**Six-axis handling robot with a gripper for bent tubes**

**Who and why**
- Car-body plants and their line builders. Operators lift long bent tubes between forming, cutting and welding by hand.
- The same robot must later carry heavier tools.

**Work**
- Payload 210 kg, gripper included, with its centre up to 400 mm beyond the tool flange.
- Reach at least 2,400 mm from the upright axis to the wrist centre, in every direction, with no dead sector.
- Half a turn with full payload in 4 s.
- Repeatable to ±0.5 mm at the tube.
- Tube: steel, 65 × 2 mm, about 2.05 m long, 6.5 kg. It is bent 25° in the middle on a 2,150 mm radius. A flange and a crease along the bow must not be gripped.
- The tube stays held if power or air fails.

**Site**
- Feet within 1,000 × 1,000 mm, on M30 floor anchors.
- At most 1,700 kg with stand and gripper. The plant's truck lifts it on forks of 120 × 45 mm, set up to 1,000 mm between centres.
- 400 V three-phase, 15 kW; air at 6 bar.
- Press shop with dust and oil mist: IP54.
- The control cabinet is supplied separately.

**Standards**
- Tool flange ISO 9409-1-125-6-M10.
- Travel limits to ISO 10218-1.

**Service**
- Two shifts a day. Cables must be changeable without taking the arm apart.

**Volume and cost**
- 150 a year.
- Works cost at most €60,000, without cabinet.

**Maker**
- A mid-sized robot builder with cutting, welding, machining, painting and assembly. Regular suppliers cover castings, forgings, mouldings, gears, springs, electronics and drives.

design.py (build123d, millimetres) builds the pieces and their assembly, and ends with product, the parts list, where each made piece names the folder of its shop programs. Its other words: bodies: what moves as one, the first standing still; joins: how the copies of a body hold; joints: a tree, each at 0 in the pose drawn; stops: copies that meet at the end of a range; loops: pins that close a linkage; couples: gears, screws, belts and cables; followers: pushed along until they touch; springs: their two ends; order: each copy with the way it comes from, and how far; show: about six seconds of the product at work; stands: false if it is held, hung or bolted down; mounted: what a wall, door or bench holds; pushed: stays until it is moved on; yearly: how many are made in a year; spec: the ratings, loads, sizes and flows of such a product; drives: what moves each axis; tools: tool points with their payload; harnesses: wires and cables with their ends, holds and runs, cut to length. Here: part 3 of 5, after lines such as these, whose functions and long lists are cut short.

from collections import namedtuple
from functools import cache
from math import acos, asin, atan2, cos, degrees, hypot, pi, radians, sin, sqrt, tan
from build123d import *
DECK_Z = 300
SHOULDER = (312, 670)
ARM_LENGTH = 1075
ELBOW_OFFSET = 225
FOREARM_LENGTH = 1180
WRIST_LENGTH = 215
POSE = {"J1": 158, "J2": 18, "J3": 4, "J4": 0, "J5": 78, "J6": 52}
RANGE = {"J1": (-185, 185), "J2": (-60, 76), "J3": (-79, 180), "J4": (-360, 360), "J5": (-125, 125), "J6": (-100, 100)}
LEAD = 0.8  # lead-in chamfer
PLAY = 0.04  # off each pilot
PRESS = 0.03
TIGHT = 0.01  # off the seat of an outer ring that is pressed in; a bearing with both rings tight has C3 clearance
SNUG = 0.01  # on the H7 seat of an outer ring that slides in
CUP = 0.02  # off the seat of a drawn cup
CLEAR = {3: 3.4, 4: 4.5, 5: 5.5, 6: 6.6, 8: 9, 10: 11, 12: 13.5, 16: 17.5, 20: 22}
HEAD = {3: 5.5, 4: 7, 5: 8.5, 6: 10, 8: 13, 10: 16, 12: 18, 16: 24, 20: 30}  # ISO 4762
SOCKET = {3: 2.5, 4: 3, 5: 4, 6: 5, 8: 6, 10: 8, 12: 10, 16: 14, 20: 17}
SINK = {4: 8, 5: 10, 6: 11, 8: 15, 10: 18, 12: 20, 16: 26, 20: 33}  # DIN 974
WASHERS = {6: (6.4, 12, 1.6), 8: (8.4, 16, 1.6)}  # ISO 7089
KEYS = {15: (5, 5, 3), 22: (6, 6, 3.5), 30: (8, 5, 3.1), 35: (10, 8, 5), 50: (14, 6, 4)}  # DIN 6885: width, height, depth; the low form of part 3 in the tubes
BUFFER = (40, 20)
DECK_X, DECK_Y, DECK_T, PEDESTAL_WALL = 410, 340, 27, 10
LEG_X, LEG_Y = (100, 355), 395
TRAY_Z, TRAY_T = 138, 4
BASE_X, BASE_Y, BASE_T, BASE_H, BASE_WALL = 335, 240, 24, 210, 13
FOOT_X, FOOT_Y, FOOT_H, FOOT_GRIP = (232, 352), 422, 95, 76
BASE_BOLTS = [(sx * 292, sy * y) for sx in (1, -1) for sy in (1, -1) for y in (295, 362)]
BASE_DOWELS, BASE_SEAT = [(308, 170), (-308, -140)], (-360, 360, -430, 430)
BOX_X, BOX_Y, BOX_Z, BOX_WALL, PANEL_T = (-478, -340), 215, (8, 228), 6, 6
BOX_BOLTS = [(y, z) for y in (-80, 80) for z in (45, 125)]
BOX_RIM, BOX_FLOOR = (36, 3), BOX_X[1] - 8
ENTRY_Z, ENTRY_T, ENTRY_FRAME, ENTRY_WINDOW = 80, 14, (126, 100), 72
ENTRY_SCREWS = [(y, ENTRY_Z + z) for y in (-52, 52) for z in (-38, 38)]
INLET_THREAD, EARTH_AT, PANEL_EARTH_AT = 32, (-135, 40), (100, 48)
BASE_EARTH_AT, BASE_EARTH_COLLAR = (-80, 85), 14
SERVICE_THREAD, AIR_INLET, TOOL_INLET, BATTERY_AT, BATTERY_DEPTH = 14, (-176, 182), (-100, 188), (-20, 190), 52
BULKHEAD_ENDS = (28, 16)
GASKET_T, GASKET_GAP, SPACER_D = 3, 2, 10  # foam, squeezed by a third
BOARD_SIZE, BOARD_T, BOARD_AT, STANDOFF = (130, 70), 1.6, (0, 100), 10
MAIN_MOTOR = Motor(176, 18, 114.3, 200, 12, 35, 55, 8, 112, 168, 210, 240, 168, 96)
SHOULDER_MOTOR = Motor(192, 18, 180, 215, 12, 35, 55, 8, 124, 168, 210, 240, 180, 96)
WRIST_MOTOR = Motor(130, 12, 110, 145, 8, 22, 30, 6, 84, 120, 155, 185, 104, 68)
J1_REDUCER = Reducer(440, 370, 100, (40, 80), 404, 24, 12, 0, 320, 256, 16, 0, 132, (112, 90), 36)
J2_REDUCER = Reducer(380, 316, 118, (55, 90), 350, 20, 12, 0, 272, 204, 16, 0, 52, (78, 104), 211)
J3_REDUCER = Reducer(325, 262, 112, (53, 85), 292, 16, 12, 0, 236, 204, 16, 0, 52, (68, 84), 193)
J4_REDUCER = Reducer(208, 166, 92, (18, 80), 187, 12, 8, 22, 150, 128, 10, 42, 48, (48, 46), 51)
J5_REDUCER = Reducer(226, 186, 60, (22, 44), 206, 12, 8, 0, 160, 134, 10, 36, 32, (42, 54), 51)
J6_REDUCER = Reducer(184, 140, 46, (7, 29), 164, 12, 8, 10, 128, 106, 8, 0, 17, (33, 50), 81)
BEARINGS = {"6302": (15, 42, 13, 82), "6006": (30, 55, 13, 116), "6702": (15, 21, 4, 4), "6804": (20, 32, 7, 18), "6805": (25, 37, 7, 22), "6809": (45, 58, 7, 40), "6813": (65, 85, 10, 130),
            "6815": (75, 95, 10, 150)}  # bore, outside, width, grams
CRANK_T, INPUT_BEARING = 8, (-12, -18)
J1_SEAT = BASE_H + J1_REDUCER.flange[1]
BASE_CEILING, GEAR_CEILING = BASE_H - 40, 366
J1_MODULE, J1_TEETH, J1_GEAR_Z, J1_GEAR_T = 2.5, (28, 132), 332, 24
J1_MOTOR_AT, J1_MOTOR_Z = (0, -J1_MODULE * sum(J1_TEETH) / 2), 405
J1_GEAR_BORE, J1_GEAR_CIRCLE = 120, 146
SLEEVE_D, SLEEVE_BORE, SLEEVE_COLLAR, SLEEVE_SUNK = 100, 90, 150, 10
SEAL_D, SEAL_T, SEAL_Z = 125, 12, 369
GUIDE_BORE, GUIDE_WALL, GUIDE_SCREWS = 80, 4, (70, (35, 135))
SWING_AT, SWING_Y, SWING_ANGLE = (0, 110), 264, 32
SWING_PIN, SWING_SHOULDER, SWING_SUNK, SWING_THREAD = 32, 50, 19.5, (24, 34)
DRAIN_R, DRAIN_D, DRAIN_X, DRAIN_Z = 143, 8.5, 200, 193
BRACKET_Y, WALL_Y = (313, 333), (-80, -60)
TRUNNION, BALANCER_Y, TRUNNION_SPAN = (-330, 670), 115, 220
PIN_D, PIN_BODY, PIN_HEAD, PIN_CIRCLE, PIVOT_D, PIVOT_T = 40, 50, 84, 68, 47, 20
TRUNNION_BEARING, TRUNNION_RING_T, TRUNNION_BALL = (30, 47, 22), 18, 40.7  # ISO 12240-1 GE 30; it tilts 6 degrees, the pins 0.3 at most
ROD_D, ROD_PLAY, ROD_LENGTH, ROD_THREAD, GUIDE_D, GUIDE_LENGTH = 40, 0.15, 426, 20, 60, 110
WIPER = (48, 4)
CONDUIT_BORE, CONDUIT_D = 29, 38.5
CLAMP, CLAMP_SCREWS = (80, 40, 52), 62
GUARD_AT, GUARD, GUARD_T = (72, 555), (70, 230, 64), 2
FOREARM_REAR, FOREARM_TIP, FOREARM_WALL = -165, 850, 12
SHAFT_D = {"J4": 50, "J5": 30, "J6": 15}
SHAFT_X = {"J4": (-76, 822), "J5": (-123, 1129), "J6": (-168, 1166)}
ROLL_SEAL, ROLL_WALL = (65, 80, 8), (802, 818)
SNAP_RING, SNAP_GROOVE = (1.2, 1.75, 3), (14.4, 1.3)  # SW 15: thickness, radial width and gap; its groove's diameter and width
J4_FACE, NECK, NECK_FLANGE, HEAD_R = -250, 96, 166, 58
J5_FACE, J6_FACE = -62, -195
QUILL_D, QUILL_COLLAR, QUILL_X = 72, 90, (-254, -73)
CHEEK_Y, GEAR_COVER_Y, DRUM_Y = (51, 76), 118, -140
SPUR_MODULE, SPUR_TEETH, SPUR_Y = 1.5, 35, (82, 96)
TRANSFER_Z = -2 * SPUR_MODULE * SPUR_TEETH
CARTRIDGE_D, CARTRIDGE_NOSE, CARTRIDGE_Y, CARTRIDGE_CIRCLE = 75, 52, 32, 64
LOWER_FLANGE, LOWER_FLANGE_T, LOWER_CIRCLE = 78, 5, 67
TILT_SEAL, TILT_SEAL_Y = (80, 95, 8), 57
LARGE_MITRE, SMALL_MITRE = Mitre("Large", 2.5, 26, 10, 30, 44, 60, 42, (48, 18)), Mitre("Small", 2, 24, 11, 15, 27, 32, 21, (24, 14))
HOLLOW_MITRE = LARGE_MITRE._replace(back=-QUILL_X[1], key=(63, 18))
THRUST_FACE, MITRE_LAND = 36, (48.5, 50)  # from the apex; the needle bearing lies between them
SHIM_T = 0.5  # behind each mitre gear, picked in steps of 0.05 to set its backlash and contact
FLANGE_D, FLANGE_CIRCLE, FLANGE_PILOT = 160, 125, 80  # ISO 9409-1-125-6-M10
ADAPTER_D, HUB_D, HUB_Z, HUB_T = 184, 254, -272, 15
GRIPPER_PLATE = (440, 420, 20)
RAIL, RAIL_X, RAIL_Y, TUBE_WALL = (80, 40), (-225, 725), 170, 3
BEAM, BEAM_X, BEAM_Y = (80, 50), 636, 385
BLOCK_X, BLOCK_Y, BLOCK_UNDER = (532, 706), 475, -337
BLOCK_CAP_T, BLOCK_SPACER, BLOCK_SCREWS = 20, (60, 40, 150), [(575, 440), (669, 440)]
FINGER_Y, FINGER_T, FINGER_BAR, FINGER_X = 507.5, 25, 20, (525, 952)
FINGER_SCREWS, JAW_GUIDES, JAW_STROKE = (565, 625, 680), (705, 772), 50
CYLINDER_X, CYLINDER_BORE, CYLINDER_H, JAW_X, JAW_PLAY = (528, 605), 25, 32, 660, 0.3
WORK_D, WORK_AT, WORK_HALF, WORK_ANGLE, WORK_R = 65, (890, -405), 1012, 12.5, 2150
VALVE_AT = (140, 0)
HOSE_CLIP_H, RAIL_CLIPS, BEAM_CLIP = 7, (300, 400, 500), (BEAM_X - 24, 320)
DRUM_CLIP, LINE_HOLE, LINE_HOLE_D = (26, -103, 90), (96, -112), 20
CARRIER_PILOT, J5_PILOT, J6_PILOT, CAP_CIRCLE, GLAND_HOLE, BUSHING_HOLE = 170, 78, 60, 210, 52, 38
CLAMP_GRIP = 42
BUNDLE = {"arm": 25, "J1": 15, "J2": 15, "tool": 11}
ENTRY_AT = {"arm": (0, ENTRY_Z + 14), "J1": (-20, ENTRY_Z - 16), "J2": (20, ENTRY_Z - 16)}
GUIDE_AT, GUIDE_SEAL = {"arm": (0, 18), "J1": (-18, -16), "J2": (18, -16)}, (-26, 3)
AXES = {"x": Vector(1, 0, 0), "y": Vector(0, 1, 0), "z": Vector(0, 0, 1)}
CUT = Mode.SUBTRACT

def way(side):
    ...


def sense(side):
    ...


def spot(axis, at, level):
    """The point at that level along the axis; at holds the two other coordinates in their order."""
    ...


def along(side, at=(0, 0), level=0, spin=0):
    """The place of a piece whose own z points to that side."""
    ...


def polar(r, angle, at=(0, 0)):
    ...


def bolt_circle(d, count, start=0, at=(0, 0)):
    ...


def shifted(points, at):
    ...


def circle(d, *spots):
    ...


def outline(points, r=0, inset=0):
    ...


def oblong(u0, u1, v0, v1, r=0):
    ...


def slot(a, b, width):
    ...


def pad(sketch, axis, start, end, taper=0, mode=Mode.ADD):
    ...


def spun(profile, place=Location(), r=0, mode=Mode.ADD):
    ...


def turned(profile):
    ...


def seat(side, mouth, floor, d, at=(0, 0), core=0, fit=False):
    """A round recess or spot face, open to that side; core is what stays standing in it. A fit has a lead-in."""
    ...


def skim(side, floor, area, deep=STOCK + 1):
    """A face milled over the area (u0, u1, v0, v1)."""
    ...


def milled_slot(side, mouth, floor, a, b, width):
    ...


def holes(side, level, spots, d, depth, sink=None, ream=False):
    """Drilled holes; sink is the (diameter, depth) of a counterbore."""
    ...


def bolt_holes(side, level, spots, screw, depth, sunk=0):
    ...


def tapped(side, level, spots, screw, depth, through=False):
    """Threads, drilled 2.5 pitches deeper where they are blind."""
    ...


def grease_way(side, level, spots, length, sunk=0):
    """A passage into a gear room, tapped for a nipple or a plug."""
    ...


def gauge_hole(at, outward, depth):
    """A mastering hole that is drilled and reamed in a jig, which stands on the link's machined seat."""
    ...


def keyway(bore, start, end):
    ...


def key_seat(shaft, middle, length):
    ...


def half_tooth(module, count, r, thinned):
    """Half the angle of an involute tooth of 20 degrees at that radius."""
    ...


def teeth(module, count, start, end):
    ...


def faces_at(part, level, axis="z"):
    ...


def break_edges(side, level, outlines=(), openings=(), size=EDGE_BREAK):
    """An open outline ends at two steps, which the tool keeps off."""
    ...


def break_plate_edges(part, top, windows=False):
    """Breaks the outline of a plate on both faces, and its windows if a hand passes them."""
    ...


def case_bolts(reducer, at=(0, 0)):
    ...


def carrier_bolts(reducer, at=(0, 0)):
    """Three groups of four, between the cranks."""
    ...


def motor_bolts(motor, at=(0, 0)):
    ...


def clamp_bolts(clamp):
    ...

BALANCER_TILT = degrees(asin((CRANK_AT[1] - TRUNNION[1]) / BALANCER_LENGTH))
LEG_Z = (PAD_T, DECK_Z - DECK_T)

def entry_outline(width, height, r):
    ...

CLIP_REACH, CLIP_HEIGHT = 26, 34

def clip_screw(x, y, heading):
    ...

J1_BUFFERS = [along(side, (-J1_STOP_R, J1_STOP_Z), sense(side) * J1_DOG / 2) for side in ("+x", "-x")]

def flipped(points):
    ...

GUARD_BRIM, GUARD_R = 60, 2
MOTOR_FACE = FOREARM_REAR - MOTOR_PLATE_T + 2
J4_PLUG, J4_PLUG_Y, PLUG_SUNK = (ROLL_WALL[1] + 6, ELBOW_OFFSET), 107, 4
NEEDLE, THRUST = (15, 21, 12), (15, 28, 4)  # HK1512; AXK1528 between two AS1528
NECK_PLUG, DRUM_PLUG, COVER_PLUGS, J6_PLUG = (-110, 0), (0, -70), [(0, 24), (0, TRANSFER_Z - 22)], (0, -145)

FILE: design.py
@cache
def make_drum_cover():
    with BuildPart() as cover:
        height = J5_FACE - J5_REDUCER.flange[1] - DRUM_Y
        turned([(0, height - 6), (J5_REDUCER.body + 0.1, height - 6), (J5_REDUCER.body + 0.1, 0, LEAD), (J5_REDUCER.d, 0, LEAD), (J5_REDUCER.d, height, 1.5), (0, height)])
        bolt_holes("+z", height, case_bolts(J5_REDUCER), 8, height, 12)
        grease_way("+z", height, [DRUM_PLUG], 6)
        tapped("+z", height, [clip_screw(*DRUM_CLIP)], 6, 12)
    return cover.part


def cartridge_bore():
    """The outer rings slide in, and the land between them leaves the shaft 0.05 of end play."""
    (_, outside, width, _), nose, end = BEARINGS["6302"], CARTRIDGE_Y, CHEEK_Y[1]
    bore = outside + SNUG
    return [(bore, end - width), (outside - 5, end - width), (outside - 5, nose + width + 0.05), (bore, nose + width + 0.05), (bore, nose, 0.5), (CARTRIDGE_NOSE - PLAY, nose, LEAD)]


@cache
def make_cartridge():  # carries the cross shaft inside, and the support bearing and the lip of its seal outside
    with BuildPart() as cartridge:
        face, end = NECK / 2, CHEEK_Y[1]
        turned([*cartridge_bore(), (CARTRIDGE_NOSE - PLAY, face), (TILT_SEAL[0], face, 1.5), (TILT_SEAL[0], end - 10), (CARTRIDGE_D + 0.01, end - 10), (CARTRIDGE_D + 0.01, end, 0.5), (cartridge_bore()[0][0], end, 0.5)])
        bolt_holes("+z", end, bolt_circle(CARTRIDGE_CIRCLE, 4, 45), 4, end - face, 12)
    return cartridge.part


@cache
def make_lower_cartridge():  # goes in and out with its shaft, bearings and mitre gear
    with BuildPart() as cartridge:
        face, end, half = CHEEK_Y[1], CHEEK_Y[1] + LOWER_FLANGE_T, LOWER_FLANGE / 2
        turned([*cartridge_bore(), (CARTRIDGE_NOSE - PLAY, face), (LOWER_FLANGE, face), (LOWER_FLANGE, end, 0.5), (cartridge_bore()[0][0], end, 0.5)])
        for side in ("+y", "-y"):
            skim(side, sense(side) * (CARTRIDGE_NOSE / 2 + 0.5), (-half, half, face - 1, end + 1), 13)
        bolt_holes("+z", end, bolt_circle(LOWER_CIRCLE, 2), 5, LOWER_FLANGE_T)
    return cartridge.part


@cache
def make_bearing_spacer():
    with BuildPart() as spacer:
        length = CHEEK_Y[1] - CARTRIDGE_Y - 2 * BEARINGS["6302"][2]
        turned([(15.2, 0, 0.3), (20, 0, 0.3), (20, length, 0.3), (15.2, length, 0.3)])
    return spacer.part


@cache
def make_transfer_shaft():
    with BuildPart() as shaft:
        tip, d = SPUR_MODULE * (SPUR_TEETH + 2), SMALL_MITRE.bore + 0.01
        turned([(0, 14), (d, 14, 0.5), (d, CHEEK_Y[1]), (20, CHEEK_Y[1]), (20, SPUR_Y[0]), (tip, SPUR_Y[0]), (tip, SPUR_Y[1]), (0, SPUR_Y[1])])
        key_seat(SMALL_MITRE.bore, *SMALL_MITRE.key)
        teeth(SPUR_MODULE, SPUR_TEETH, *SPUR_Y)
    return shaft.part


@cache
def make_idler_gear():  # on two bearings that lie evenly under its meshes
    with BuildPart() as idler:
        tip, (start, end), bore = SPUR_MODULE * (SPUR_TEETH + 2), SPUR_Y, BEARINGS["6804"][1] - TIGHT
        turned([(bore, start, 0.5), (tip, start), (tip, end + 2), (bore - 3, end + 2), (bore - 3, end), (bore, end)])
        teeth(SPUR_MODULE, SPUR_TEETH, start, end + 2)
    return idler.part


TOOL_BOLTS, TOOL_DOWEL = bolt_circle(FLANGE_CIRCLE, 6), polar(FLANGE_CIRCLE / 2, 30)
FLANGE_T = WRIST_LENGTH + J6_FACE
CARRIER_DOWEL, GRIPPER_DOWELS = polar(J6_REDUCER.bolts / 2, 90), [polar(FLANGE_CIRCLE / 2, angle) for angle in (90, 210)]


@cache
def make_tool_flange():  # ISO 9409-1-125-6-M10
    with BuildPart() as flange:
        turned([(0, -3), (J6_PILOT - PLAY, -3, LEAD), (J6_PILOT - PLAY, 0), (178, 0, LEAD), (178, FLANGE_T - 8, 1.5), (FLANGE_D, FLANGE_T - 8), (FLANGE_D, FLANGE_T, LEAD),
                (FLANGE_PILOT, FLANGE_T, LEAD), (FLANGE_PILOT, FLANGE_T - 8), (0, FLANGE_T - 8)])
        bolt_holes("+z", FLANGE_T, flange_bolts(), 8, FLANGE_T, 9)
        tapped("+z", FLANGE_T, TOOL_BOLTS, 10, FLANGE_T, through=True)
        holes("+z", FLANGE_T, [TOOL_DOWEL], 10, 10, ream=True)
        holes("+z", FLANGE_T, [CARRIER_DOWEL], 6.02, FLANGE_T, ream=True)
        grease_way("+z", FLANGE_T - 8, [(0, 0)], FLANGE_T - 5, PLUG_SUNK)  # reached through the gripper's bore
        gauge_hole((90, 0, 5.5), AXES["x"], 9)
    return flange.part


def flange_bolts():
    return bolt_circle(J6_REDUCER.bolts, 12, 15)


# ---------------------------------------------------------------- gripper


@cache
def make_tool_adapter():
    with BuildPart() as adapter:
        length = -HUB_Z - WRIST_LENGTH
        spigot = length + HUB_T + 10
        turned([(50, -6, LEAD), (FLANGE_PILOT - PLAY, -6, LEAD), (FLANGE_PILOT - PLAY, 0), (FLANGE_D + 4, 0, LEAD), (FLANGE_D + 4, 12), (ADAPTER_D + 4, 12, 3), (ADAPTER_D + 4, 34, 3), (ADAPTER_D - 14, 34),
                (ADAPTER_D - 14, length, LEAD), (FLANGE_PILOT - PLAY, length), (FLANGE_PILOT - PLAY, spigot, LEAD), (50, spigot, LEAD)])
        bolt_holes("-z", 0, TOOL_BOLTS, 10, length)
        holes("-z", 0, [TOOL_DOWEL], 10.02, 12, ream=True)
        holes("-z", 0, GRIPPER_DOWELS, 10, length, ream=True)
    return adapter.part


@cache
def make_gripper_hub():
    with BuildPart() as hub:
        pad(circle(HUB_D), "z", 0, HUB_T)
        pad(circle(FLANGE_PILOT + 1), "z", 0, HUB_T, mode=CUT)
        bolt_holes("+z", HUB_T, TOOL_BOLTS, 10, HUB_T)
        holes("+z", HUB_T, GRIPPER_DOWELS, 10.02, HUB_T + 4, ream=True)
    return hub.part


VALVE_SCREWS = [(VALVE_AT[0], VALVE_AT[1] + y) for y in (-22, 22)]


@cache
def make_gripper_plate():  # the adapter's spigot centres it and two dowels clock it; the clamped faces are left bare
    with BuildPart() as plate:
        length, width, t = GRIPPER_PLATE
        pad(oblong(-length / 2, length / 2, -width / 2, width / 2, 4), "z", 0, t)
        pad(circle(LINE_HOLE_D, LINE_HOLE), "z", 0, t, mode=CUT)
        break_plate_edges(plate, t)
        bolt_holes("-z", 0, TOOL_BOLTS, 10, t)
        seat("+z", t, 0, FLANGE_PILOT, fit=True)
        break_edges("-z", 0, openings=faces_at(plate, 0)[0].inner_wires().sort_by(SortBy.LENGTH)[-1:])
        holes("+z", t, flipped(GRIPPER_DOWELS), 10, t, ream=True)
        tapped("-z", 0, VALVE_SCREWS, 4, 10)
    return plate.part


def box_section(width, height, length):
    with BuildPart() as tube:
        pad(oblong(-width / 2, width / 2, -height / 2, height / 2, 2 * TUBE_WALL), "z", 0, length)
        pad(oblong(TUBE_WALL - width / 2, width / 2 - TUBE_WALL, TUBE_WALL - height / 2, height / 2 - TUBE_WALL, TUBE_WALL), "z", 0, length, mode=CUT)
    return tube.part


@cache
def make_gripper_rail():
    return box_section(*RAIL, RAIL_X[1] - RAIL_X[0] - 2 * TUBE_WALL)


@cache
def make_rail_cap():
    with BuildPart() as cap:
        pad(oblong(-RAIL[0] / 2, RAIL[0] / 2, -RAIL[1] / 2, RAIL[1] / 2, 2 * TUBE_WALL), "z", 0, TUBE_WALL)
        pad(circle(4, (0, -12)), "z", 0, TUBE_WALL, mode=CUT)  # vent
    return cap.part


@cache
def make_gripper_tie():
    return box_section(RAIL[1], RAIL[1], 2 * RAIL_Y - RAIL[0])


@cache
def make_cross_beam():
    return box_section(*BEAM, 2 * BEAM_Y)


def block_outline(edge):
    rear, front = BLOCK_X
    return outline([(rear + 40, BEAM_Y), (front - 26, BEAM_Y), (front, BEAM_Y + 26), (front, edge), (rear, edge), (rear, BEAM_Y + 40)], 3)


@cache
def make_block_cap():
    with BuildPart() as cap:
        pad(block_outline(BLOCK_Y), "z", 0, BLOCK_CAP_T)
        pad(slot((BEAM_X - 8, BLOCK_Y - 8), (BEAM_X - 8, BLOCK_Y + 20), 22), "z", 0, BLOCK_CAP_T, mode=CUT)
        tapped("+z", BLOCK_CAP_T, BLOCK_SCREWS, 8, BLOCK_CAP_T, through=True)
    return cap.part


CYLINDER_SCREWS = [(x, FINGER_Y - 20) for x in (CYLINDER_X[0] + 12, CYLINDER_X[1] - 12)]
LEDGE_Y, CYLINDER_Z = FINGER_Y - FINGER_T / 2, BLOCK_UNDER - CYLINDER_H / 2
SPACER_X = (BLOCK_SCREWS[0][0] + BLOCK_SCREWS[1][0] - BLOCK_SPACER[2]) / 2


@cache
def make_block_spacer():
    with BuildPart() as spacer:
        width, height, length = BLOCK_SPACER
        pad(oblong(-width / 2, width / 2, -height / 2, height / 2), "z", 0, length)
        bolt_holes("+y", height / 2, [(0, x - SPACER_X) for x, _ in BLOCK_SCREWS], 8, height)
    return spacer.part


@cache
def make_block_foot():
    with BuildPart() as foot:
        pad(block_outline(LEDGE_Y), "z", 0, FINGER_BAR)
        bolt_holes("+z", FINGER_BAR, BLOCK_SCREWS, 8, FINGER_BAR)
        tapped("+z", FINGER_BAR, CYLINDER_SCREWS, 5, FINGER_BAR, through=True)
        tapped("+y", LEDGE_Y, [(x, FINGER_BAR / 2) for x in FINGER_SCREWS], 8, 18)
    return foot.part


# The tube crosses the jaws at its own angle; VEE is the distance from its middle to the root of each 90 degree notch.
VEE = hypot(WORK_D / 2 / cos(radians(WORK_ANGLE)), WORK_D / 2) + FINGER_T / 2 * tan(radians(WORK_ANGLE))


def notch(hand):
    x, z = WORK_AT
    lip = VEE - 20
    return [(x + hand * 26, z - lip - 10), (x + hand * 20, z - lip - 2), (x + hand * 20, z - lip), (x + hand * (VEE - 6), z - 6), (x + hand * (VEE - 6), z + 6), (x + hand * 20, z + lip)]


@cache
def make_finger_arm():
    with BuildPart() as arm:
        (rear, front), finger = FINGER_X, notch(1)
        top = BLOCK_UNDER + FINGER_BAR
        pad(outline([(rear, BLOCK_UNDER), (rear, top), (front, top), (front, finger[0][1]), *finger, (finger[-1][0], BLOCK_UNDER)]), "z", 0, FINGER_T)
        corners = arm.edges().filter_by(Axis.Z).group_by(Axis.X)
        fillet(corners[0] + corners[-1], 2)
        break_plate_edges(arm, FINGER_T)
        bolt_holes("+z", FINGER_T, [(x, BLOCK_UNDER + FINGER_BAR / 2) for x in FINGER_SCREWS], 8, FINGER_T)
        tapped("+y", top, [(x, FINGER_T / 2) for x in JAW_GUIDES], 8, FINGER_BAR, through=True)
    return arm.part


@cache
def make_jaw():
    with BuildPart() as jaw:
        finger, top, under = notch(-1), BLOCK_UNDER - JAW_PLAY, BLOCK_UNDER - FINGER_BAR + JAW_PLAY
        heel = 2 * WORK_AT[0] - FINGER_X[1] + 6
        lug = [(JAW_X, CYLINDER_Z - 10), (JAW_X + 26, CYLINDER_Z - 10), (JAW_X + 34, under)]
        pad(outline([(JAW_X, top), *lug, (heel, under), (heel, finger[0][1]), *finger, (finger[-1][0], top)]), "z", 0, FINGER_T)
        for x in JAW_GUIDES:
            milled_slot("+y", top, under, (x - 2, FINGER_T / 2), (x + JAW_STROKE, FINGER_T / 2), 10.2)
        tapped("-x", JAW_X, [(CYLINDER_Z, FINGER_T / 2)], 8, 15)
    return jaw.part


# ---------------------------------------------------------------- bought units: motors

SOCKET_H = 10


def power_socket(motor):
    return Vector(-motor.side / 2 - SOCKET_H + 2, 0, 24 - motor.stator)


def encoder_socket(motor):
    return Vector(-motor.encoder_d / 2 - SOCKET_H, 0, -(motor.brake + motor.encoder) / 2)


def fitted_key(shaft, start, end):
    width, height, depth = KEYS[shaft]
    pad(slot((0, start + width / 2), (0, end - width / 2), width), "x", shaft / 2 - depth, shaft / 2 + height - depth)


def stator(motor):
    with BuildPart() as frame:
        half, journal = motor.side / 2, motor.shaft + 5.1
        pad(oblong(-half, half, -half, half, motor.side / 8), "z", -motor.plate, 0)
        pad(outline(bolt_circle((motor.side - 4) / cos(pi / 8), 8, 22.5), 6), "z", -motor.stator, -motor.plate)
        spun([(0, 0), (motor.pilot - PLAY, 0), (motor.pilot - PLAY, 3, 0.5), (0, 3)])
        pad(circle(30, (0, power_socket(motor).Z)), "x", 4 - half, power_socket(motor).X)
        spun([(0, 3), (journal, 3), (journal, -24), (motor.rotor + 2, -24), (motor.rotor + 2, 12 - motor.stator), (20.1, 12 - motor.stator), (20.1, -motor.stator), (0, -motor.stator)], mode=CUT)
        pad(circle(CLEAR[motor.screw], *motor_bolts(motor)), "z", -motor.plate, 0, mode=CUT)
    return frame.part


def rotor(motor):
    with BuildPart() as shaft:
        journal, rear, disc = motor.shaft + 5, 12.2 - motor.stator, -motor.stator - 8
        spun([(motor.end, motor.reach), (motor.shaft, motor.reach, 0.5), (motor.shaft, 5), (journal, 5), (journal, -24.2), (motor.rotor, -24.2), (motor.rotor, rear), (20, rear), (20, disc),
              (motor.brake_d - 24, disc), (motor.brake_d - 24, disc - 5), (20, disc - 5), (20, 8 - motor.encoder), (0, 8 - motor.encoder), (0, motor.reach - 20), (motor.end, motor.reach - 20)])
        fitted_key(motor.shaft, 8, motor.reach - 2)
    return shaft.part


def brake(motor):
    with BuildPart() as magnet:
        front = -motor.stator
        spun([(motor.brake_d - 20, front), (motor.brake_d, front), (motor.brake_d, -motor.brake, 3), (22, -motor.brake), (22, front - 13.3), (motor.brake_d - 20, front - 13.3)])
    return magnet.part


def encoder(motor):
    with BuildPart() as cap:
        spun([(22, -motor.brake), (motor.encoder_d, -motor.brake), (motor.encoder_d, -motor.encoder, 4), (0, -motor.encoder), (0, 6 - motor.encoder), (22, 6 - motor.encoder)])
        pad(circle(18, (0, encoder_socket(motor).Z)), "x", 4 - motor.encoder_d / 2, encoder_socket(motor).X)
    return cap.part


# ---------------------------------------------------------------- bought units: reducers, with the output face at z = 0

MAIN_BEARING_T, MAIN_BEARING_STEP = 14, 6


def reducer_case(unit):
    with BuildPart() as case:
        (front, rear), bore, land = unit.flange, unit.carrier + 0.1, unit.carrier - MAIN_BEARING_STEP + 0.1
        spun([(bore, -3), (unit.body - PLAY, -3, 1), (unit.body - PLAY, -front), (unit.d, -front, 1.5), (unit.d, -rear, 1), (unit.body - PLAY, -rear), (unit.body - PLAY, -unit.length, 1),
              (bore, -unit.length), (bore, MAIN_BEARING_T - unit.length), (land, MAIN_BEARING_T - unit.length), (land, -MAIN_BEARING_T), (bore, -MAIN_BEARING_T)])
        pad(circle(CLEAR[unit.screw], *case_bolts(unit)), "z", -rear, -front, mode=CUT)
        if unit.sunk:
            pad(circle(SINK[unit.screw], *case_bolts(unit)), "z", -front - unit.sunk, -front, mode=CUT)
    return case.part


def input_bearing(unit, play=0, mode=Mode.ADD):
    front, rear = INPUT_BEARING[0] + play, INPUT_BEARING[1] - play
    spun([(unit.bore - 2, front), (unit.bore + 6 + 2 * play, front), (unit.bore + 6 + 2 * play, rear), (unit.bore - 2, rear)], mode=mode)


def reducer_carrier(unit, recess=0, spigot=0, bolts=None, dowel=None, passages=()):
    with BuildPart() as carrier:
        waist, collar, bolts = unit.carrier - MAIN_BEARING_STEP, MAIN_BEARING_T - 0.05, bolts or carrier_bolts(unit)
        face = [(unit.bore, -recess[1]), (recess[0], -recess[1]), (recess[0], 0, 0.5)] if recess else [(unit.bore, 0), (50, 0), (50, 3), (spigot - PLAY, 3, 0.5), (spigot - PLAY, 0)]
        spun([*face, (unit.carrier, 0, 0.5), (unit.carrier, -collar), (waist, -collar), (waist, collar - unit.length), (unit.carrier, collar - unit.length), (unit.carrier, -unit.length), (unit.bore, -unit.length)])
        input_bearing(unit, 0.05, CUT)
        cranks = bolt_circle(2 * unit.crank[0], 3)
        pad(circle(unit.crank[1] / 3, *cranks), "z", -unit.length, -unit.length - 2)
        pad(circle(unit.crank[1], *cranks), "z", -unit.length - 2, -unit.length - 2 - CRANK_T)
        pad(circle(unit.crank[1] / 3, *cranks), "z", 0, -12, mode=CUT)
        if passages:
            pad(circle(8, *passages), "z", 3, -unit.length, mode=CUT)
        if dowel:
            pad(circle(6, dowel), "z", 0, -10, mode=CUT)
        if unit.through:
            pad(circle(CLEAR[unit.bolt], *bolts), "z", 0, -unit.through, mode=CUT)
            pad(circle(HEAD[unit.bolt] + 1, *bolts), "z", -unit.through, -unit.length, mode=CUT)
        else:
            pad(circle(unit.bolt, *bolts), "z", 0, -2 * unit.bolt, mode=CUT)
    return carrier.part


def input_gear(length):
    """The input pinion of a main reducer, measured from the motor's face."""
    with BuildPart() as gear:
        end = MAIN_MOTOR.reach + 1
        spun([(MAIN_MOTOR.shaft, 5, 0.5), (50, 5), (50, length, 1), (SINK[8], length), (SINK[8], end + 8), (CLEAR[8], end + 8), (CLEAR[8], end), (MAIN_MOTOR.shaft, end)])
        keyway(MAIN_MOTOR.shaft, 5, end)
    return gear.part


@cache
def make_j1_reducer_input():
    with BuildPart() as hub:
        bore, d, face = SLEEVE_D + 4, J1_REDUCER.bore - 0.1, BASE_H - J1_GEAR_Z
        spun([(bore, -10), (d, -10), (d, face + 10), (166, face + 10), (166, face), (J1_GEAR_BORE - PLAY, face), (J1_GEAR_BORE - PLAY, face - 8, 1), (bore, face - 8)])
        input_bearing(J1_REDUCER)
        pad(circle(8, *bolt_circle(J1_GEAR_CIRCLE, 6)), "z", face, face + 10, mode=CUT)
    return hub.part


@cache
def make_j4_reducer_input():
    with BuildPart() as hub:
        d, tight, floor = J4_REDUCER.bore - 0.1, SHAFT_D["J4"] - 2 * PRESS, SHAFT_X["J4"][1] - FOREARM_LENGTH - J4_FACE
        spun([(38, -6), (d, -6), (d, floor + 4), (ROLL_SEAL[0], floor + 4), (ROLL_SEAL[0], floor - 30, 2), (tight, floor - 30, 1), (tight, floor), (38, floor)])
        input_bearing(J4_REDUCER)
        keyway(SHAFT_D["J4"], floor - 30, floor)
    return hub.part


def input_shaft(unit, mitre, apex):
    with BuildPart() as shaft:
        tip, shoulder, rear = apex - mitre.module * mitre.teeth * 0.42, apex - mitre.back, -unit.length - 1
        pinion = 2 * unit.crank[0] - unit.crank[1] - 0.2
        if apex > 0:
            spun([(0, tip), (mitre.bore, tip, 0.5), (mitre.bore, shoulder), (unit.bore - 0.1, shoulder), (unit.bore - 0.1, rear), (pinion, rear), (pinion, rear - CRANK_T - 1), (0, rear - CRANK_T - 1)])
            key_seat(mitre.bore, apex - mitre.key[0], mitre.key[1])
        else:
            tip, shoulder = apex + 16, apex + mitre.back
            spun([(0, tip), (mitre.bore, tip, 0.5), (mitre.bore, shoulder), (21, shoulder), (21, shoulder + 1.5), (pinion, shoulder + 1.5), (pinion, rear),
                  (unit.bore - 0.1, rear), (unit.bore - 0.1, -6), (0, -6)])
            key_seat(mitre.bore, apex + mitre.key[0], mitre.key[1])
        input_bearing(unit)
    return shaft.part


# ---------------------------------------------------------------- bought parts


def mitre_gear(gear, keyway_start=0):
    """A straight bevel gear for shafts at a right angle, with its apex at the origin and one tooth toward x."""
    m, cone = gear.module, gear.module * gear.teeth / sqrt(2)
    toe, virtual = 1 - gear.face / cone, gear.teeth * sqrt(2)
    corner = lambda k, rise: (k * (cone + rise * m) * sqrt(2), k * (cone - rise * m) / sqrt(2))
    with BuildPart() as wheel:
        front, heel, tight = corner(toe, -1.7), corner(1, -2.2), gear.bore - PRESS * (1.5 if gear.bore > 20 else 1)
        spun([(tight, front[1]), front, corner(toe, 1), corner(1, 1), heel, (gear.hub, heel[1]), (gear.hub, gear.back - SHIM_T, 0.5), (tight, gear.back - SHIM_T, 0.5)])
        keyway(gear.bore, keyway_start, gear.back)
        flank = [polar(cone + rise * m, 180 / virtual - half_tooth(m, virtual, cone + rise * m, 0.02 * m), (-cone, 0)) for rise in (-1.25, 0, 1.3)]
        with BuildPart(mode=Mode.PRIVATE) as gap:
            for k in (0.93 * toe, 1.05):
                with BuildSketch(Plane(Vector(1, 0, 1) * k * cone / sqrt(2), (1, 0, -1), (1, 0, 1))):
                    with BuildLine():
                        left, right = (ThreePointArc(*((k * u, s * k * v) for u, v in flank)) for s in (1, -1))
                        Line(left @ 0, right @ 0)
                        Line(left @ 1, right @ 1)
                    make_face()
            loft(ruled=True)
        with PolarLocations(0, gear.teeth, 180 / gear.teeth):
            add(gap.part, mode=CUT)
    return wheel.part


def ring(bore, d, width):
    with BuildPart() as part:
        spun([(bore, 0, 0.3), (d, 0, 0.3), (d, width, 0.3), (bore, width, 0.3)])
    return part.part


def ball_row(size, play=0, mode=Mode.ADD):
    bore, d, width, _ = BEARINGS[size]
    inner, outer, front, rear = bore + 0.3 * (d - bore), bore + 0.44 * (d - bore) + 2 * play, 0.25 * width - play, 0.75 * width + play
    spun([(inner, front), (outer, front), (outer, rear), (inner, rear)], mode=mode)


@cache
def make_inner_ring(size):
    with BuildPart() as race:
        bore, d, width, _ = BEARINGS[size]
        add(ring(bore, bore + 0.32 * (d - bore), width))
        ball_row(size)
    return race.part


@cache
def make_outer_ring(size):
    with BuildPart() as race:
        bore, d, width, _ = BEARINGS[size]
        shield, land = bore + 0.32 * (d - bore) + 0.06, d - 0.3 * (d - bore)
        spun([(shield, 0.3), (land, 0.3), (land, 0), (d, 0, 0.3), (d, width, 0.3), (land, width), (land, width - 0.3), (shield, width - 0.3)])
        ball_row(size, 0.03, CUT)
    return race.part


def hexagon(flats):
    return outline(bolt_circle(flats / cos(pi / 6), 6))


@cache
def make_screw(size, length):  # ISO 4762
    with BuildPart() as screw:
        spun([(0, -length), (size, -length, 0.6), (size, 0), (HEAD[size], 0), (HEAD[size], size, 0.09 * size), (0, size)])
        pad(hexagon(SOCKET[size]), "z", 0.45 * size, size, mode=CUT)
    return screw.part


@cache
def make_cover_screw(length=12):  # ISO 7380 M6
    with BuildPart() as screw:
        spun([(0, -length), (6, -length, 0.6), (6, 0), (10.5, 0), (10.5, 0.5), (9.5, 1.3), (7.3, 2.5), (4.8, 3.3), (0, 3.3)])
        pad(hexagon(4), "z", 1.3, 3.3, mode=CUT)
    return screw.part


@cache
def make_washer_screw(washer):  # M6 x 16 with a captive washer
    with BuildPart() as screw:
        add(Pos(0, 0, 1.6) * make_cover_screw(16))
        pad(circle(washer), "z", 0, 1.6)
    return screw.part


@cache
def make_swing_bolt():  # ISO 7379 32 x 50, M24
    with BuildPart() as screw:
        d, tip = SWING_THREAD[0], -SWING_SHOULDER - SWING_THREAD[1]
        spun([(0, tip), (d, tip, 1.5), (d, -SWING_SHOULDER), (SWING_PIN - 0.06, -SWING_SHOULDER), (SWING_PIN - 0.06, 0), (45, 0), (45, 18, 1.5), (0, 18)])
        pad(hexagon(14), "z", 8, 18, mode=CUT)
    return screw.part


@cache
def make_shim(gear):  # DIN 988
    with BuildPart() as shim:
        spun([(gear.bore + 0.1, 0), (gear.shim, 0), (gear.shim, SHIM_T), (gear.bore + 0.1, SHIM_T)])
    return shim.part


@cache
def make_earth_stud(collar=4):  # the ring terminal lies between its collar and its nut
    with BuildPart() as stud:
        pad(circle(5), "z", -7, collar + 8)
        pad(hexagon(8), "z", 0, collar)
        pad(hexagon(8), "z", collar + 1, collar + 5)
    return stud.part


@cache
def make_guide_screw():  # ISO 7379 10 x 20, M8
    with BuildPart() as screw:
        spun([(0, -33), (8, -33, 0.6), (8, -20), (9.97, -20), (9.97, 0), (16, 0), (16, 7, 0.6), (0, 7)])
        pad(hexagon(5), "z", 3, 7, mode=CUT)
    return screw.part


@cache
def make_rod_nut():  # ISO 7040 M20
    with BuildPart() as nut:
        pad(hexagon(30), "z", 0, 18)
        spun([(20, 0), (30, 0), (34.7, 1.9), (34.7, 16.1), (30, 18), (20, 18)], mode=Mode.INTERSECT)
        spun([(20, 18), (28.2, 18), (24, 24), (20, 24)])
    return nut.part


@cache
def make_dowel(d, length):  # ISO 2338
    with BuildPart() as pin:
        spun([(0, 0), (d, 0, d / 10), (d, length, d / 10), (0, length)])
    return pin.part


@cache
def make_key(shaft, length):  # DIN 6885 A, as it lies in a shaft along z
    with BuildPart() as key:
        fitted_key(shaft, -length / 2, length / 2)
    return key.part


def shaft_seal(bore, seat_d, width):  # DIN 3760 A, with the standard's oversize
    with BuildPart() as seal:
        d, wall = seat_d + 0.25, (seat_d - bore) / 4
        spun([(bore + 2, width), (d, width), (d, 0, 1), (d - wall, 0), (d - wall, width - 3), (bore + wall, width - 3), (bore + wall, 2), (bore - 0.6, 2), (bore - 0.6, 3)])
    return seal.part


@cache
def make_sleeve_seal():
    return shaft_seal(SLEEVE_D, SEAL_D, SEAL_T)


@cache
def make_roll_seal():
    return shaft_seal(*ROLL_SEAL)


@cache
def make_tilt_seal():
    return shaft_seal(*TILT_SEAL)


@cache
def make_rod_wiper():
    with BuildPart() as wiper:
        (d, width), lip = WIPER, ROD_D - ROD_PLAY - 0.5
        spun([(ROD_D + 3, 0), (d + 0.2, 0, 0.5), (d + 0.2, width), (lip, width), (lip, width - 1)])
    return wiper.part


@cache
def make_stop_buffer():
    with BuildPart() as buffer:
        spun([(0, -13), (8, -13, 0.6), (8, 0), (BUFFER[0], 0), (*BUFFER, 2), (0, BUFFER[1])])
    return buffer.part


@cache
def make_grease_nipple():  # DIN 71412 A M6
    with BuildPart() as nipple:
        spun([(0, -5.5), (6, -5.5, 0.6), (6, 0), (6, 3), (4.6, 5), (6.5, 7.5), (4, 10), (0, 10)])
        pad(hexagon(7), "z", 0, 3)
    return nipple.part


@cache
def make_grease_plug():
    with BuildPart() as plug:
        spun([(0, -6), (6, -6, 0.6), (6, 0), (11, 0), (11, 3.5, 0.5), (0, 3.5)])
        pad(hexagon(4), "z", 0.8, 3.5, mode=CUT)
    return plug.part


@cache
def make_drain_plug():
    with BuildPart() as plug:
        spun([(0, -8), (10, -8, 0.8), (10, 0), (16, 0), (16, 4.5, 0.5), (0, 4.5)])
        pad(hexagon(5), "z", -1, 4.5, mode=CUT)
    return plug.part

@cache
def make_standoff():
    with BuildPart() as spacer:
        pad(hexagon(5.5), "z", 0, STANDOFF)
        pad(circle(3), "z", 0, -6)
        pad(circle(3), "z", STANDOFF - 7, STANDOFF, mode=CUT)
    return spacer.part


def inlet():
    with BuildPart() as socket:
        spun([(0, -14), (INLET_THREAD, -14, 1), (INLET_THREAD, 0), (42, 0), (42, 16), (52, 16, 2), (52, 62, 4), (22, 62), (22, 92, 2), (0, 92)])
        pad(hexagon(46), "z", 0, 10)
    return socket.part


def bulkhead(d):
    """A feed-through with a socket of that diameter at each end."""
    with BuildPart() as union:
        inside, outside = BULKHEAD_ENDS
        spun([(0, -inside), (d, -inside, 0.5), (d, -18), (SERVICE_THREAD, -18), (SERVICE_THREAD, 0), (d, 0), (d, outside, 0.5), (0, outside)])
        pad(hexagon(17), "z", 0, 5)
    return union.part


@cache
def make_air_union():
    with BuildPart() as union:
        add(bulkhead(12.5))
        pad(circle(4), "z", -BULKHEAD_ENDS[0], BULKHEAD_ENDS[1], mode=CUT)
    return union.part


@cache
def make_tool_socket():
    return bulkhead(12)


@cache
def make_battery_holder():
    with BuildPart() as holder:
        spun([(0, -BATTERY_DEPTH), (30, -BATTERY_DEPTH, 1), (30, -10), (INLET_THREAD, -10), (INLET_THREAD, 0), (38, 0), (38, 4), (33, 4), (33, 5), (37, 5), (37, 14, 1.5), (0, 14)])
        pad(oblong(-12, 12, -1.2, 1.2), "z", 12, 14, mode=CUT)
    return holder.part


@cache
def make_guard_edging():
    with BuildPart() as edging:
        half, height, t = GUARD[0] / 2, GUARD[2], GUARD_T
        for grown, start, mode in ((3, -3, Mode.ADD), (0, 0, CUT)):
            with BuildSketch(mode=Mode.PRIVATE) as band:
                add(oblong(-half - grown, half + grown, -10, height + grown, GUARD_R + t + grown))
                add(oblong(t + grown / 2 - half, half - t - grown / 2, -20, height - t - grown / 2, GUARD_R - grown / 2), mode=CUT)
                add(oblong(-GUARD_BRIM, GUARD_BRIM, -20, 8), mode=CUT)
            pad(band.sketch, "y", start, 11, mode=mode)
    return edging.part


@cache
def make_conduit_clamp():
    with BuildPart() as clamp:
        width, length, height = CLAMP
        pad(oblong(-width / 2, width / 2, 0, height, 4), "y", -length / 2, length / 2)
        spun([(0, -length / 2), (CONDUIT_D + 6, -length / 2), (CONDUIT_D, 8 - length / 2), (CONDUIT_D, length / 2 - 8), (CONDUIT_D + 6, length / 2), (0, length / 2)], along("+y", (0, height / 2)), mode=CUT)
        bolt_holes("+z", height, clamp_bolts((0, 0, 0)), 6, height, height - CLAMP_GRIP)
    return clamp.part


def cable_clip(bore):
    with BuildPart() as clip:
        pad(circle(bore + 8, (0, CLIP_HEIGHT)), "x", -8, 8)
        pad(outline([(-4, 0), (CLIP_REACH + 8, 0), (CLIP_REACH + 8, 3), (4, 3), (4, CLIP_HEIGHT), (-4, CLIP_HEIGHT)]), "x", -8, 8)
        pad(circle(bore, (0, CLIP_HEIGHT)), "x", -8, 8, mode=CUT)
        bolt_holes("+z", 3, [(0, CLIP_REACH)], 6, 3)
    return clip.part


@cache
def make_cable_entry_frame():
    with BuildPart() as frame:
        pad(entry_outline(*ENTRY_FRAME, 8), "z", 0, ENTRY_T)
        pad(circle(SPACER_D + 0.1, *ENTRY_SCREWS), "z", 0, ENTRY_T, mode=CUT)
        for name, at in ENTRY_AT.items():
            pad(circle(BUNDLE[name], at), "z", 0, ENTRY_T, mode=CUT)
    return frame.part


@cache
def make_guide_seal():
    with BuildPart() as seal:
        (low, top), d = GUIDE_SEAL, GUIDE_BORE + 0.3
        spun([(0, low), (d, low, 1.5), (d, 0), (GUIDE_BORE + 16, 0), (GUIDE_BORE + 16, top, 0.5), (0, top)])
        pad(circle(HEAD[5], *bolt_circle(62, 3, 30)), "z", top, top + 5)
        for name, at in GUIDE_AT.items():
            pad(circle(BUNDLE[name], at), "z", low, top, mode=CUT)
    return seal.part


def snap_bushing(hole, bore, head, plate=FOREARM_REAR - MOTOR_FACE):
    """Its slit skirt catches behind the plate."""
    with BuildPart() as bushing:
        d, skirt, back = hole - 0.3, hole - 3.5, -plate
        spun([(skirt, back - 4), (d - 1, back - 4), (hole + 1.2, back - 0.3), (d, back - 0.3), (d, 0), (hole + 8, 0), (hole + 8, head, 1), (bore, head, 1), (bore, 0), (skirt, 0)])
        for angle in (0, 60, 120):
            pad(slot(polar(hole, angle), polar(-hole, angle), 2), "z", back - 4, -2, mode=CUT)
    return bushing.part


@cache
def make_conduit_gland():
    return snap_bushing(GLAND_HOLE, CONDUIT_D, 12)


@cache
def make_tool_line_gland():
    return snap_bushing(LINE_HOLE_D, BUNDLE["tool"], 12, GRIPPER_PLATE[2])


@cache
def make_cable_bushing():
    return snap_bushing(BUSHING_HOLE, 32, 3)


CYLINDER_LENGTH = CYLINDER_X[1] - CYLINDER_X[0]


@cache
def make_jaw_cylinder():
    with BuildPart() as body:
        half = CYLINDER_H / 2
        pad(oblong(-half, 28, -half, half, 2), "z", 0, CYLINDER_LENGTH)
        spun([(0, 4), (CYLINDER_BORE, 4), (CYLINDER_BORE, CYLINDER_LENGTH - 8), (12.1, CYLINDER_LENGTH - 8), (12.1, CYLINDER_LENGTH), (0, CYLINDER_LENGTH)], mode=CUT)
        bolt_holes("+y", half, [(FINGER_Y - y, x - CYLINDER_X[0]) for x, y in CYLINDER_SCREWS], 5, CYLINDER_H)
    return body.part


@cache
def make_jaw_cylinder_rod():
    with BuildPart() as rod:
        rear, front, shoulder = 4 + JAW_STROKE, CYLINDER_LENGTH - 10, JAW_X - CYLINDER_X[0]
        spun([(0, rear), (CYLINDER_BORE - 0.1, rear), (CYLINDER_BORE - 0.1, front), (12, front), (12, shoulder), (8, shoulder), (8, shoulder + 11, 0.6), (0, shoulder + 11)])
    return rod.part


@cache
def make_gripper_valve():
    with BuildPart() as valve:
        pad(oblong(-16, 16, -30, 30, 2), "z", 0, 27)
        pad(oblong(-52, -16, -11, 11, 2), "z", 1, 26)
        bolt_holes("+z", 27, shifted(VALVE_SCREWS, (-VALVE_AT[0], 0)), 4, 27)
    return valve.part


@cache
def make_hose_clip():
    with BuildPart() as clip:
        pad(oblong(-10, 10, -10, 10, 2), "z", 0, 2)
        pad(oblong(-6, 6, 1, HOSE_CLIP_H + 6, 3), "x", -5, 5)
        pad(circle(8, (0, HOSE_CLIP_H)), "x", -5, 5, mode=CUT)
    return clip.part


WORK_BEND_Y = WORK_R * sin(radians(WORK_ANGLE))


def work_x(y):
    return WORK_AT[0] - (abs(y) - FINGER_Y) * tan(radians(WORK_ANGLE))


WORK_CENTRE = (work_x(WORK_BEND_Y) - WORK_R * cos(radians(WORK_ANGLE)), 0)


@cache
def make_work_tube():  # a blow-formed body member with closed ends, and a flange and a crease along its bow
    with BuildPart() as tube:
        for d, half, mode in ((WORK_D, WORK_HALF, Mode.ADD), (WORK_D - 4, WORK_HALF - 2, CUT)):
            with BuildLine() as path:
                first = Line((work_x(half), -half), (work_x(WORK_BEND_Y), -WORK_BEND_Y))
                bow = CenterArc(WORK_CENTRE, WORK_R, -WORK_ANGLE, 2 * WORK_ANGLE)
                Line(bow @ 1, (work_x(half), half))
            sweep(Plane(first @ 0, AXES["z"], first % 0) * circle(d), path.wire(), mode=mode)
        root = WORK_R + WORK_D / 2 - 1
        place = Pos(*WORK_CENTRE) * Rot(0, 0, -12)
        revolve(place * (Plane.XZ * oblong(root, root + 7, -2, 2)), Axis.Z.located(place), 24)
        revolve(place * (Plane.XZ * circle(12, polar(WORK_D / 2 + 4.8, 80, (WORK_R, 0)))), Axis.Z.located(place), 24, mode=CUT)
    return tube.part


@cache
def make_main_motor_stator():
    return stator(MAIN_MOTOR)


@cache
def make_main_motor_rotor():
    return rotor(MAIN_MOTOR)


@cache
def make_main_motor_brake():
    return brake(MAIN_MOTOR)


@cache
def make_main_motor_encoder():
    return encoder(MAIN_MOTOR)


@cache
def make_shoulder_motor_stator():
    return stator(SHOULDER_MOTOR)


@cache
def make_shoulder_motor_rotor():
    return rotor(SHOULDER_MOTOR)


@cache
def make_shoulder_motor_brake():
    return brake(SHOULDER_MOTOR)


@cache
def make_shoulder_motor_encoder():
    return encoder(SHOULDER_MOTOR)


@cache
def make_wrist_motor_stator():
    return stator(WRIST_MOTOR)


@cache
def make_wrist_motor_rotor():
    return rotor(WRIST_MOTOR)


@cache
def make_wrist_motor_brake():
    return brake(WRIST_MOTOR)


@cache
def make_wrist_motor_encoder():
    return encoder(WRIST_MOTOR)


@cache
def make_j1_reducer_case():
    return reducer_case(J1_REDUCER)


@cache
def make_j1_reducer_carrier():
    return reducer_carrier(J1_REDUCER, recess=(140, 6), passages=bolt_circle(2 * DRAIN_R, 3))


@cache
def make_j2_reducer_case():
    return reducer_case(J2_REDUCER)


@cache
def make_j2_reducer_carrier():
    return reducer_carrier(J2_REDUCER, recess=(CARRIER_PILOT, 4))


@cache
def make_j3_reducer_case():
    return reducer_case(J3_REDUCER)


@cache
def make_j3_reducer_carrier():
    return reducer_carrier(J3_REDUCER, recess=(CARRIER_PILOT, 4))


@cache
def make_j4_reducer_case():
    return reducer_case(J4_REDUCER)


@cache
def make_j4_reducer_carrier():
    return reducer_carrier(J4_REDUCER, recess=(QUILL_COLLAR, 4.5))


@cache
def make_j5_reducer_case():
    return reducer_case(J5_REDUCER)


@cache
def make_j5_reducer_carrier():
    return reducer_carrier(J5_REDUCER, spigot=J5_PILOT, passages=bolt_circle(62, 3, 60))


@cache
def make_j6_reducer_case():
    return reducer_case(J6_REDUCER)


@cache
def make_j6_reducer_carrier():
    return reducer_carrier(J6_REDUCER, recess=(J6_PILOT, 4), bolts=flange_bolts(), dowel=CARRIER_DOWEL, passages=bolt_circle(40, 3, 60))


@cache
def make_j2_reducer_input():
    return input_gear(75)


@cache
def make_j3_reducer_input():
    return input_gear(190)


@cache
def make_j5_reducer_input():
    return input_shaft(J5_REDUCER, LARGE_MITRE, -J5_FACE)


@cache
def make_j6_reducer_input():
    return input_shaft(J6_REDUCER, SMALL_MITRE, J6_FACE - TRANSFER_Z)


@cache
def make_large_mitre_gear():
    return mitre_gear(LARGE_MITRE)


@cache
def make_hollow_mitre_gear():  # the inner shaft's needle bearing sits in its own bore, ahead of the press fit and the keyway
    with BuildPart() as gear:
        (front, rear), cup, relief = MITRE_LAND, NEEDLE[1] - CUP, HOLLOW_MITRE.bore + 6
        add(mitre_gear(HOLLOW_MITRE, rear))
        spun([(cup, THRUST_FACE, 0.3), (relief, THRUST_FACE), (relief, rear), (NEEDLE[0] + 1.5, rear), (NEEDLE[0] + 1.5, front), (cup, front)])
        pad(circle(relief), "z", rear, rear + 2.5, mode=CUT)
    return gear.part


@cache
def make_small_mitre_gear():
    return mitre_gear(SMALL_MITRE)


@cache
def make_needle_bearing():
    return ring(NEEDLE[0] + 0.04, *NEEDLE[1:])


@cache
def make_thrust_bearing():
    return ring(THRUST[0] + 0.04, *THRUST[1:])


@cache
def make_snap_ring():  # as it sits in its groove; it has no lugs, so it clears the middle shaft's bore
    with BuildPart() as clip:
        (thickness, width, gap), floor = SNAP_RING, SNAP_GROOVE[0]
        with BuildSketch():
            Circle(floor / 2 + width)
            Circle(floor / 2, mode=CUT)
            Rectangle(floor, gap, align=(Align.MIN, Align.CENTER), mode=CUT)
        extrude(amount=thickness)
    return clip.part


@cache
def make_panel_spacer():
    return ring(6.4, SPACER_D, GASKET_GAP)


@cache
def make_frame_sleeve():
    return ring(6.4, SPACER_D, ENTRY_T)


@cache
def make_washer(size):
    return ring(*WASHERS[size])


@cache
def make_trunnion_ball():
    with BuildPart() as ball:
        bore, d, width = TRUNNION_BEARING
        Sphere(TRUNNION_BALL / 2)
        spun([(bore, -width / 2, 0.6), (d, -width / 2), (d, width / 2), (bore, width / 2, 0.6)], mode=Mode.INTERSECT)
    return ball.part


@cache
def make_trunnion_ring():
    with BuildPart() as race:
        (bore, d, _), half = TRUNNION_BEARING, TRUNNION_RING_T / 2
        spun([(bore, -half), (d, -half, 0.6), (d, half, 0.6), (bore, half)])
        Sphere((TRUNNION_BALL + PLAY) / 2, mode=CUT)
    return race.part


@cache
def make_pivot_bearing():  # HK4020-2RS
    return ring(PIN_D + 0.03, PIVOT_D, PIVOT_T)


@cache
def make_main_end_washer():
    return ring(CLEAR[8], MAIN_MOTOR.shaft + 7, 5)


@cache
def make_wrist_end_washer():
    return ring(CLEAR[6], WRIST_MOTOR.shaft + 6, 3)


@cache
def make_power_inlet():
    return inlet()


@cache
def make_signal_inlet():
    return inlet()


@cache
def make_small_cable_clip():
    return cable_clip(BUNDLE["tool"])


# ---------------------------------------------------------------- where the links stand

FLOOR = Location()
BASE = Pos(0, 0, DECK_Z)
TURRET = BASE * Rot(0, 0, POSE["J1"])
ARM = TURRET * Pos(spot("y", SHOULDER, 0)) * Rot(0, POSE["J2"], 0)
FOREARM = ARM * Pos(0, 0, ARM_LENGTH) * Rot(0, -POSE["J3"], 0)
WRIST = FOREARM * Pos(FOREARM_LENGTH, 0, ELBOW_OFFSET) * Rot(POSE["J4"], 0, 0)
TILT = WRIST * Rot(0, POSE["J5"] - 90, 0)
TOOL = TILT * Rot(0, 0, POSE["J6"])
CAN = TURRET * Pos(spot("y", TRUNNION, BALANCER_Y)) * Rot(0, 90 - BALANCER_TILT, 0)

# Joint faces of the grease rooms get flange sealant; it, the grease and the weld beads are not drawn
places, bodies, joins, joints, couples = {}, {}, [], [], []


def point(frame, *at):
    return [round(v, 3) for v in (frame * Pos(*at)).position]


def heading(frame, side):
    return [round(v, 6) for v in (frame * Pos(way(side) if isinstance(side, str) else Vector(side).normalized())).position - frame.position]


def put(piece, body, place, side="+z", travel=80, on=None, by="press"):
    """Sets a copy, or several, in a body. It comes from that side of its own frame, and may be joined to what it goes on."""
    many = place if isinstance(place, list) else [place]
    names = [f"{piece}-{len(places.get(piece, [])) + k + 1}" for k in range(len(many))]
    places.setdefault(piece, []).extend(many)
    bodies.setdefault(body, []).extend(names)
    joins.extend([name, other, by] for name in names for other in ([on] if isinstance(on, str) else on or []))
    return {"put": names, "from": heading(many[0], side), "travel": travel}


def by_way(step, frame, *moves):
    return {"put": step["put"], "path": [[Vector(move).length * v for v in heading(frame, move)] for move in moves]}


def together(*steps):
    return {**steps[0], "put": [name for step in steps for name in step["put"]]}


def group(name, steps, frame, side, travel):
    return [{"group": name, "steps": steps}, {"put": ["@" + name], "from": heading(frame, side), "travel": travel}]


def screws(size, length, body, frame, side, level, spots, locked=False):
    return put(f"Screw M{size}x{length}" + " with thread lock" * locked, body, [frame * along(side, at, level) for at in spots], travel=length + 2)


def cover_screws(body, frame, side, level, spots, piece="Cover screw"):
    return put(piece, body, [frame * along(side, at, level) for at in spots], travel=18)


def plugs(body, frame, side, level, *spots):
    return put("Grease plug", body, [frame * along(side, at, level) for at in spots], travel=12)


def bearing(size, place, side, inner, outer, travel=30, by="press"):
    """inner and outer: the body of each ring, and the copy that it is pressed on or into; none where it slides in and is trapped. by: the inner ring's join."""
    return together(put(f"Bearing {size} inner ring", inner[0], place, side, travel, inner[1], by), put(f"Bearing {size} outer ring", outer[0], place, side, travel, outer[1]))


def hinge(name, on, moves, place, **more):
    joints.append({"name": name, "type": "hinge", "on": on, "moves": moves, "at": point(place, 0, 0, 0), "axis": heading(place, "+z"), **more})


def axis(name, on, moves, place):
    hinge(name, on, moves, place, range=[limit - POSE[name] for limit in RANGE[name]])


def servo(kind, joint, link, place, spin=0):
    hinge(f"{joint} rotor", link, f"{joint} rotor", place)
    return together(*(put(f"{kind} motor {part}", link, place, "-z") for part in ("stator", "brake", "encoder")), put(f"{kind} motor rotor", f"{joint} rotor", place * Rot(0, 0, spin)))


def key(shaft, body, place, middle, length):
    width, height, _ = KEYS[shaft]
    return put(f"Key {width}x{height}x{length}", body, place * Pos(0, 0, middle), "+x", 8)


def mitre_steps(gear, body, apex, shaft, piece=None):
    return [put(f"{gear.name} shim", body, apex * Pos(0, 0, gear.back - SHIM_T), "-z", gear.back), key(gear.bore, body, apex, *gear.key), put(piece or f"{gear.name} mitre gear", body, apex, "-z", gear.back, shaft)]


def clamp(body, frame, side, level, at):
    return [put("Conduit clamp", body, frame * along(side, at[:2], level, sense(side) * at[2]), travel=20), screws(6, 50, body, frame, side, level + sense(side) * CLAMP_GRIP, clamp_bolts(at))]


def meshed(spin, toward, count, back, other):
    """The turn of a gear of other teeth, seen toward that angle from a gear of count teeth, which it sees toward back."""
    return back + 180 / other - (spin - toward) * count / other


HATCH_WALL = Rot(0, 0, 180) * along("+x", level=DECK_X - 2 * PEDESTAL_WALL)


def pedestal_steps():
    steps = [put("Foot pad", "base", [Rot(0, 0, a) for a in (0, 90, 180, 270)])]
    for k, turn in enumerate((Location(), Rot(0, 0, 180))):
        pads, front = [f"Foot pad-{2 * k + 1}", f"Foot pad-{2 * k + 2}"], f"Pedestal front-{k + 1}"
        steps.append(put("Pedestal front", "base", turn * along("-y", level=DECK_Y), "+y", on=pads, by="weld"))  # MAG fillet welds throughout
        for n, (s, foot) in enumerate(zip((1, -1), pads)):
            webs = put("Leg web", "base", [turn * along("+x", level=s * x - PEDESTAL_WALL / 2) for x in (226, LEG_X[1] - 10)], "+y", on=[foot, front], by="weld")
            outer = along("-y", level=LEG_Y) if s > 0 else Pos(0, LEG_Y - PEDESTAL_WALL, 0) * Rot(0, 0, 180) * along("-y")
            steps += [webs, put("Leg plate", "base", turn * outer, "+y", on=[foot, *webs["put"]], by="weld")]
    fronts = ["Pedestal front-1", "Pedestal front-2"]
    return steps + [
        put("Cable tray", "base", Pos(0, 0, TRAY_Z), travel=160, on=fronts, by="weld"),
        *(put(piece, "base", place, "+y", 280, [*fronts, "Cable tray-1"], "weld") for piece, place in (("Pedestal side", Rot(0, 0, 180) * HATCH_WALL), ("Hatch wall", HATCH_WALL))),
        put("Deck", "base", Pos(0, 0, LEG_Z[1]), on=[*fronts, "Pedestal side-1", "Hatch wall-1", *(f"Leg plate-{k}" for k in range(1, 5))], by="weld"),
        put("Dowel 16x30", "base", [BASE * along("+z", at, -18) for at in BASE_DOWELS], travel=30, on="Deck-1"),
    ]


def base_steps():
    reducer, gear = along("-z", level=BASE_H), TURRET * Pos(0, 0, J1_GEAR_Z)
    swing = BASE * along("+y", SWING_AT, SWING_Y, 180 - SWING_ANGLE)
    axis("J1", "base", "turret", BASE * Pos(0, 0, J1_SEAT))
    hinge("J1 centre gear", "turret", "J1 centre gear", gear)  # it runs in the reducer's carrier, and is counted from the turret
    hinge("swing stop", "base", "swing stop", swing, range=[0, 2 * SWING_ANGLE])
    return [
        *group("axis 1", [  # built upside down
            put("Turret", "turret", TURRET),
            *(put("Stop buffer", "turret", TURRET * place, travel=16) for place in J1_BUFFERS),
            put("Sleeve seal", "turret", TURRET * Pos(0, 0, SEAL_Z), "-z", 100, "Turret-1"),
            *group("turret drive", [
                together(put("J1 reducer carrier", "base", BASE * reducer), put("J1 reducer case", "turret", TURRET * reducer), put("J1 reducer input", "J1 centre gear", TURRET * reducer)),
                put("Centre gear", "J1 centre gear", gear),
                screws(8, 25, "J1 centre gear", gear, "+z", J1_GEAR_T - 9, bolt_circle(J1_GEAR_CIRCLE, 6), locked=True),
            ], BASE, "-z", 100),
            screws(12, 60, "turret", TURRET, "-z", BASE_H + J1_REDUCER.flange[0], case_bolts(J1_REDUCER)),
            *group("foot", [put("Base", "base", BASE), put("Cable sleeve", "base", BASE * Pos(0, 0, BASE_H), on="Base-1")], BASE, "-z", 200),
            {**screws(16, 70, "base", BASE, "-z", BASE_CEILING, carrier_bolts(J1_REDUCER)), "travel": 250},
        ], BASE, "+z", 80),
        screws(20, 100, "base", BASE, "+z", FOOT_GRIP, BASE_BOLTS),
        put("Swing stop", "swing stop", swing),
        put("Swing bolt", "base", swing * Pos(0, 0, SWING_SHOULDER - SWING_SUNK)),
        put("Connector box", "base", BASE, "-x"),
        put("Washer M8", "base", [BASE * along("-x", at, BOX_FLOOR) for at in BOX_BOLTS], travel=160),
        {**screws(8, 25, "base", BASE, "-x", BOX_FLOOR - WASHERS[8][2], BOX_BOLTS), "travel": 160},
        put("Earth stud", "base", BASE * along("-x", EARTH_AT, BOX_FLOOR), travel=160),
        put("Long earth stud", "base", BASE * along("-x", BASE_EARTH_AT, BOX_X[1]), travel=160),
        put("Cable entry frame", "base", BASE * along("+x", level=BOX_FLOOR - ENTRY_T), "-z", 140),
        put("Frame sleeve", "base", [BASE * along("-x", at, BOX_FLOOR) for at in ENTRY_SCREWS], travel=160),
        put("Washer M6", "base", [BASE * along("-x", at, BOX_FLOOR - ENTRY_T) for at in ENTRY_SCREWS], travel=160),
        {**screws(6, 25, "base", BASE, "-x", BOX_FLOOR - ENTRY_T - WASHERS[6][2], ENTRY_SCREWS), "travel": 160},
        put("Drain plug", "base", BASE * along("+x", (0, DRAIN_Z), DRAIN_X), travel=14),
    ]


J1_MOTOR = TURRET * along("-z", J1_MOTOR_AT, J1_MOTOR_Z)
J2_MOTOR = TURRET * along("+y", SHOULDER, WALL_Y[0])
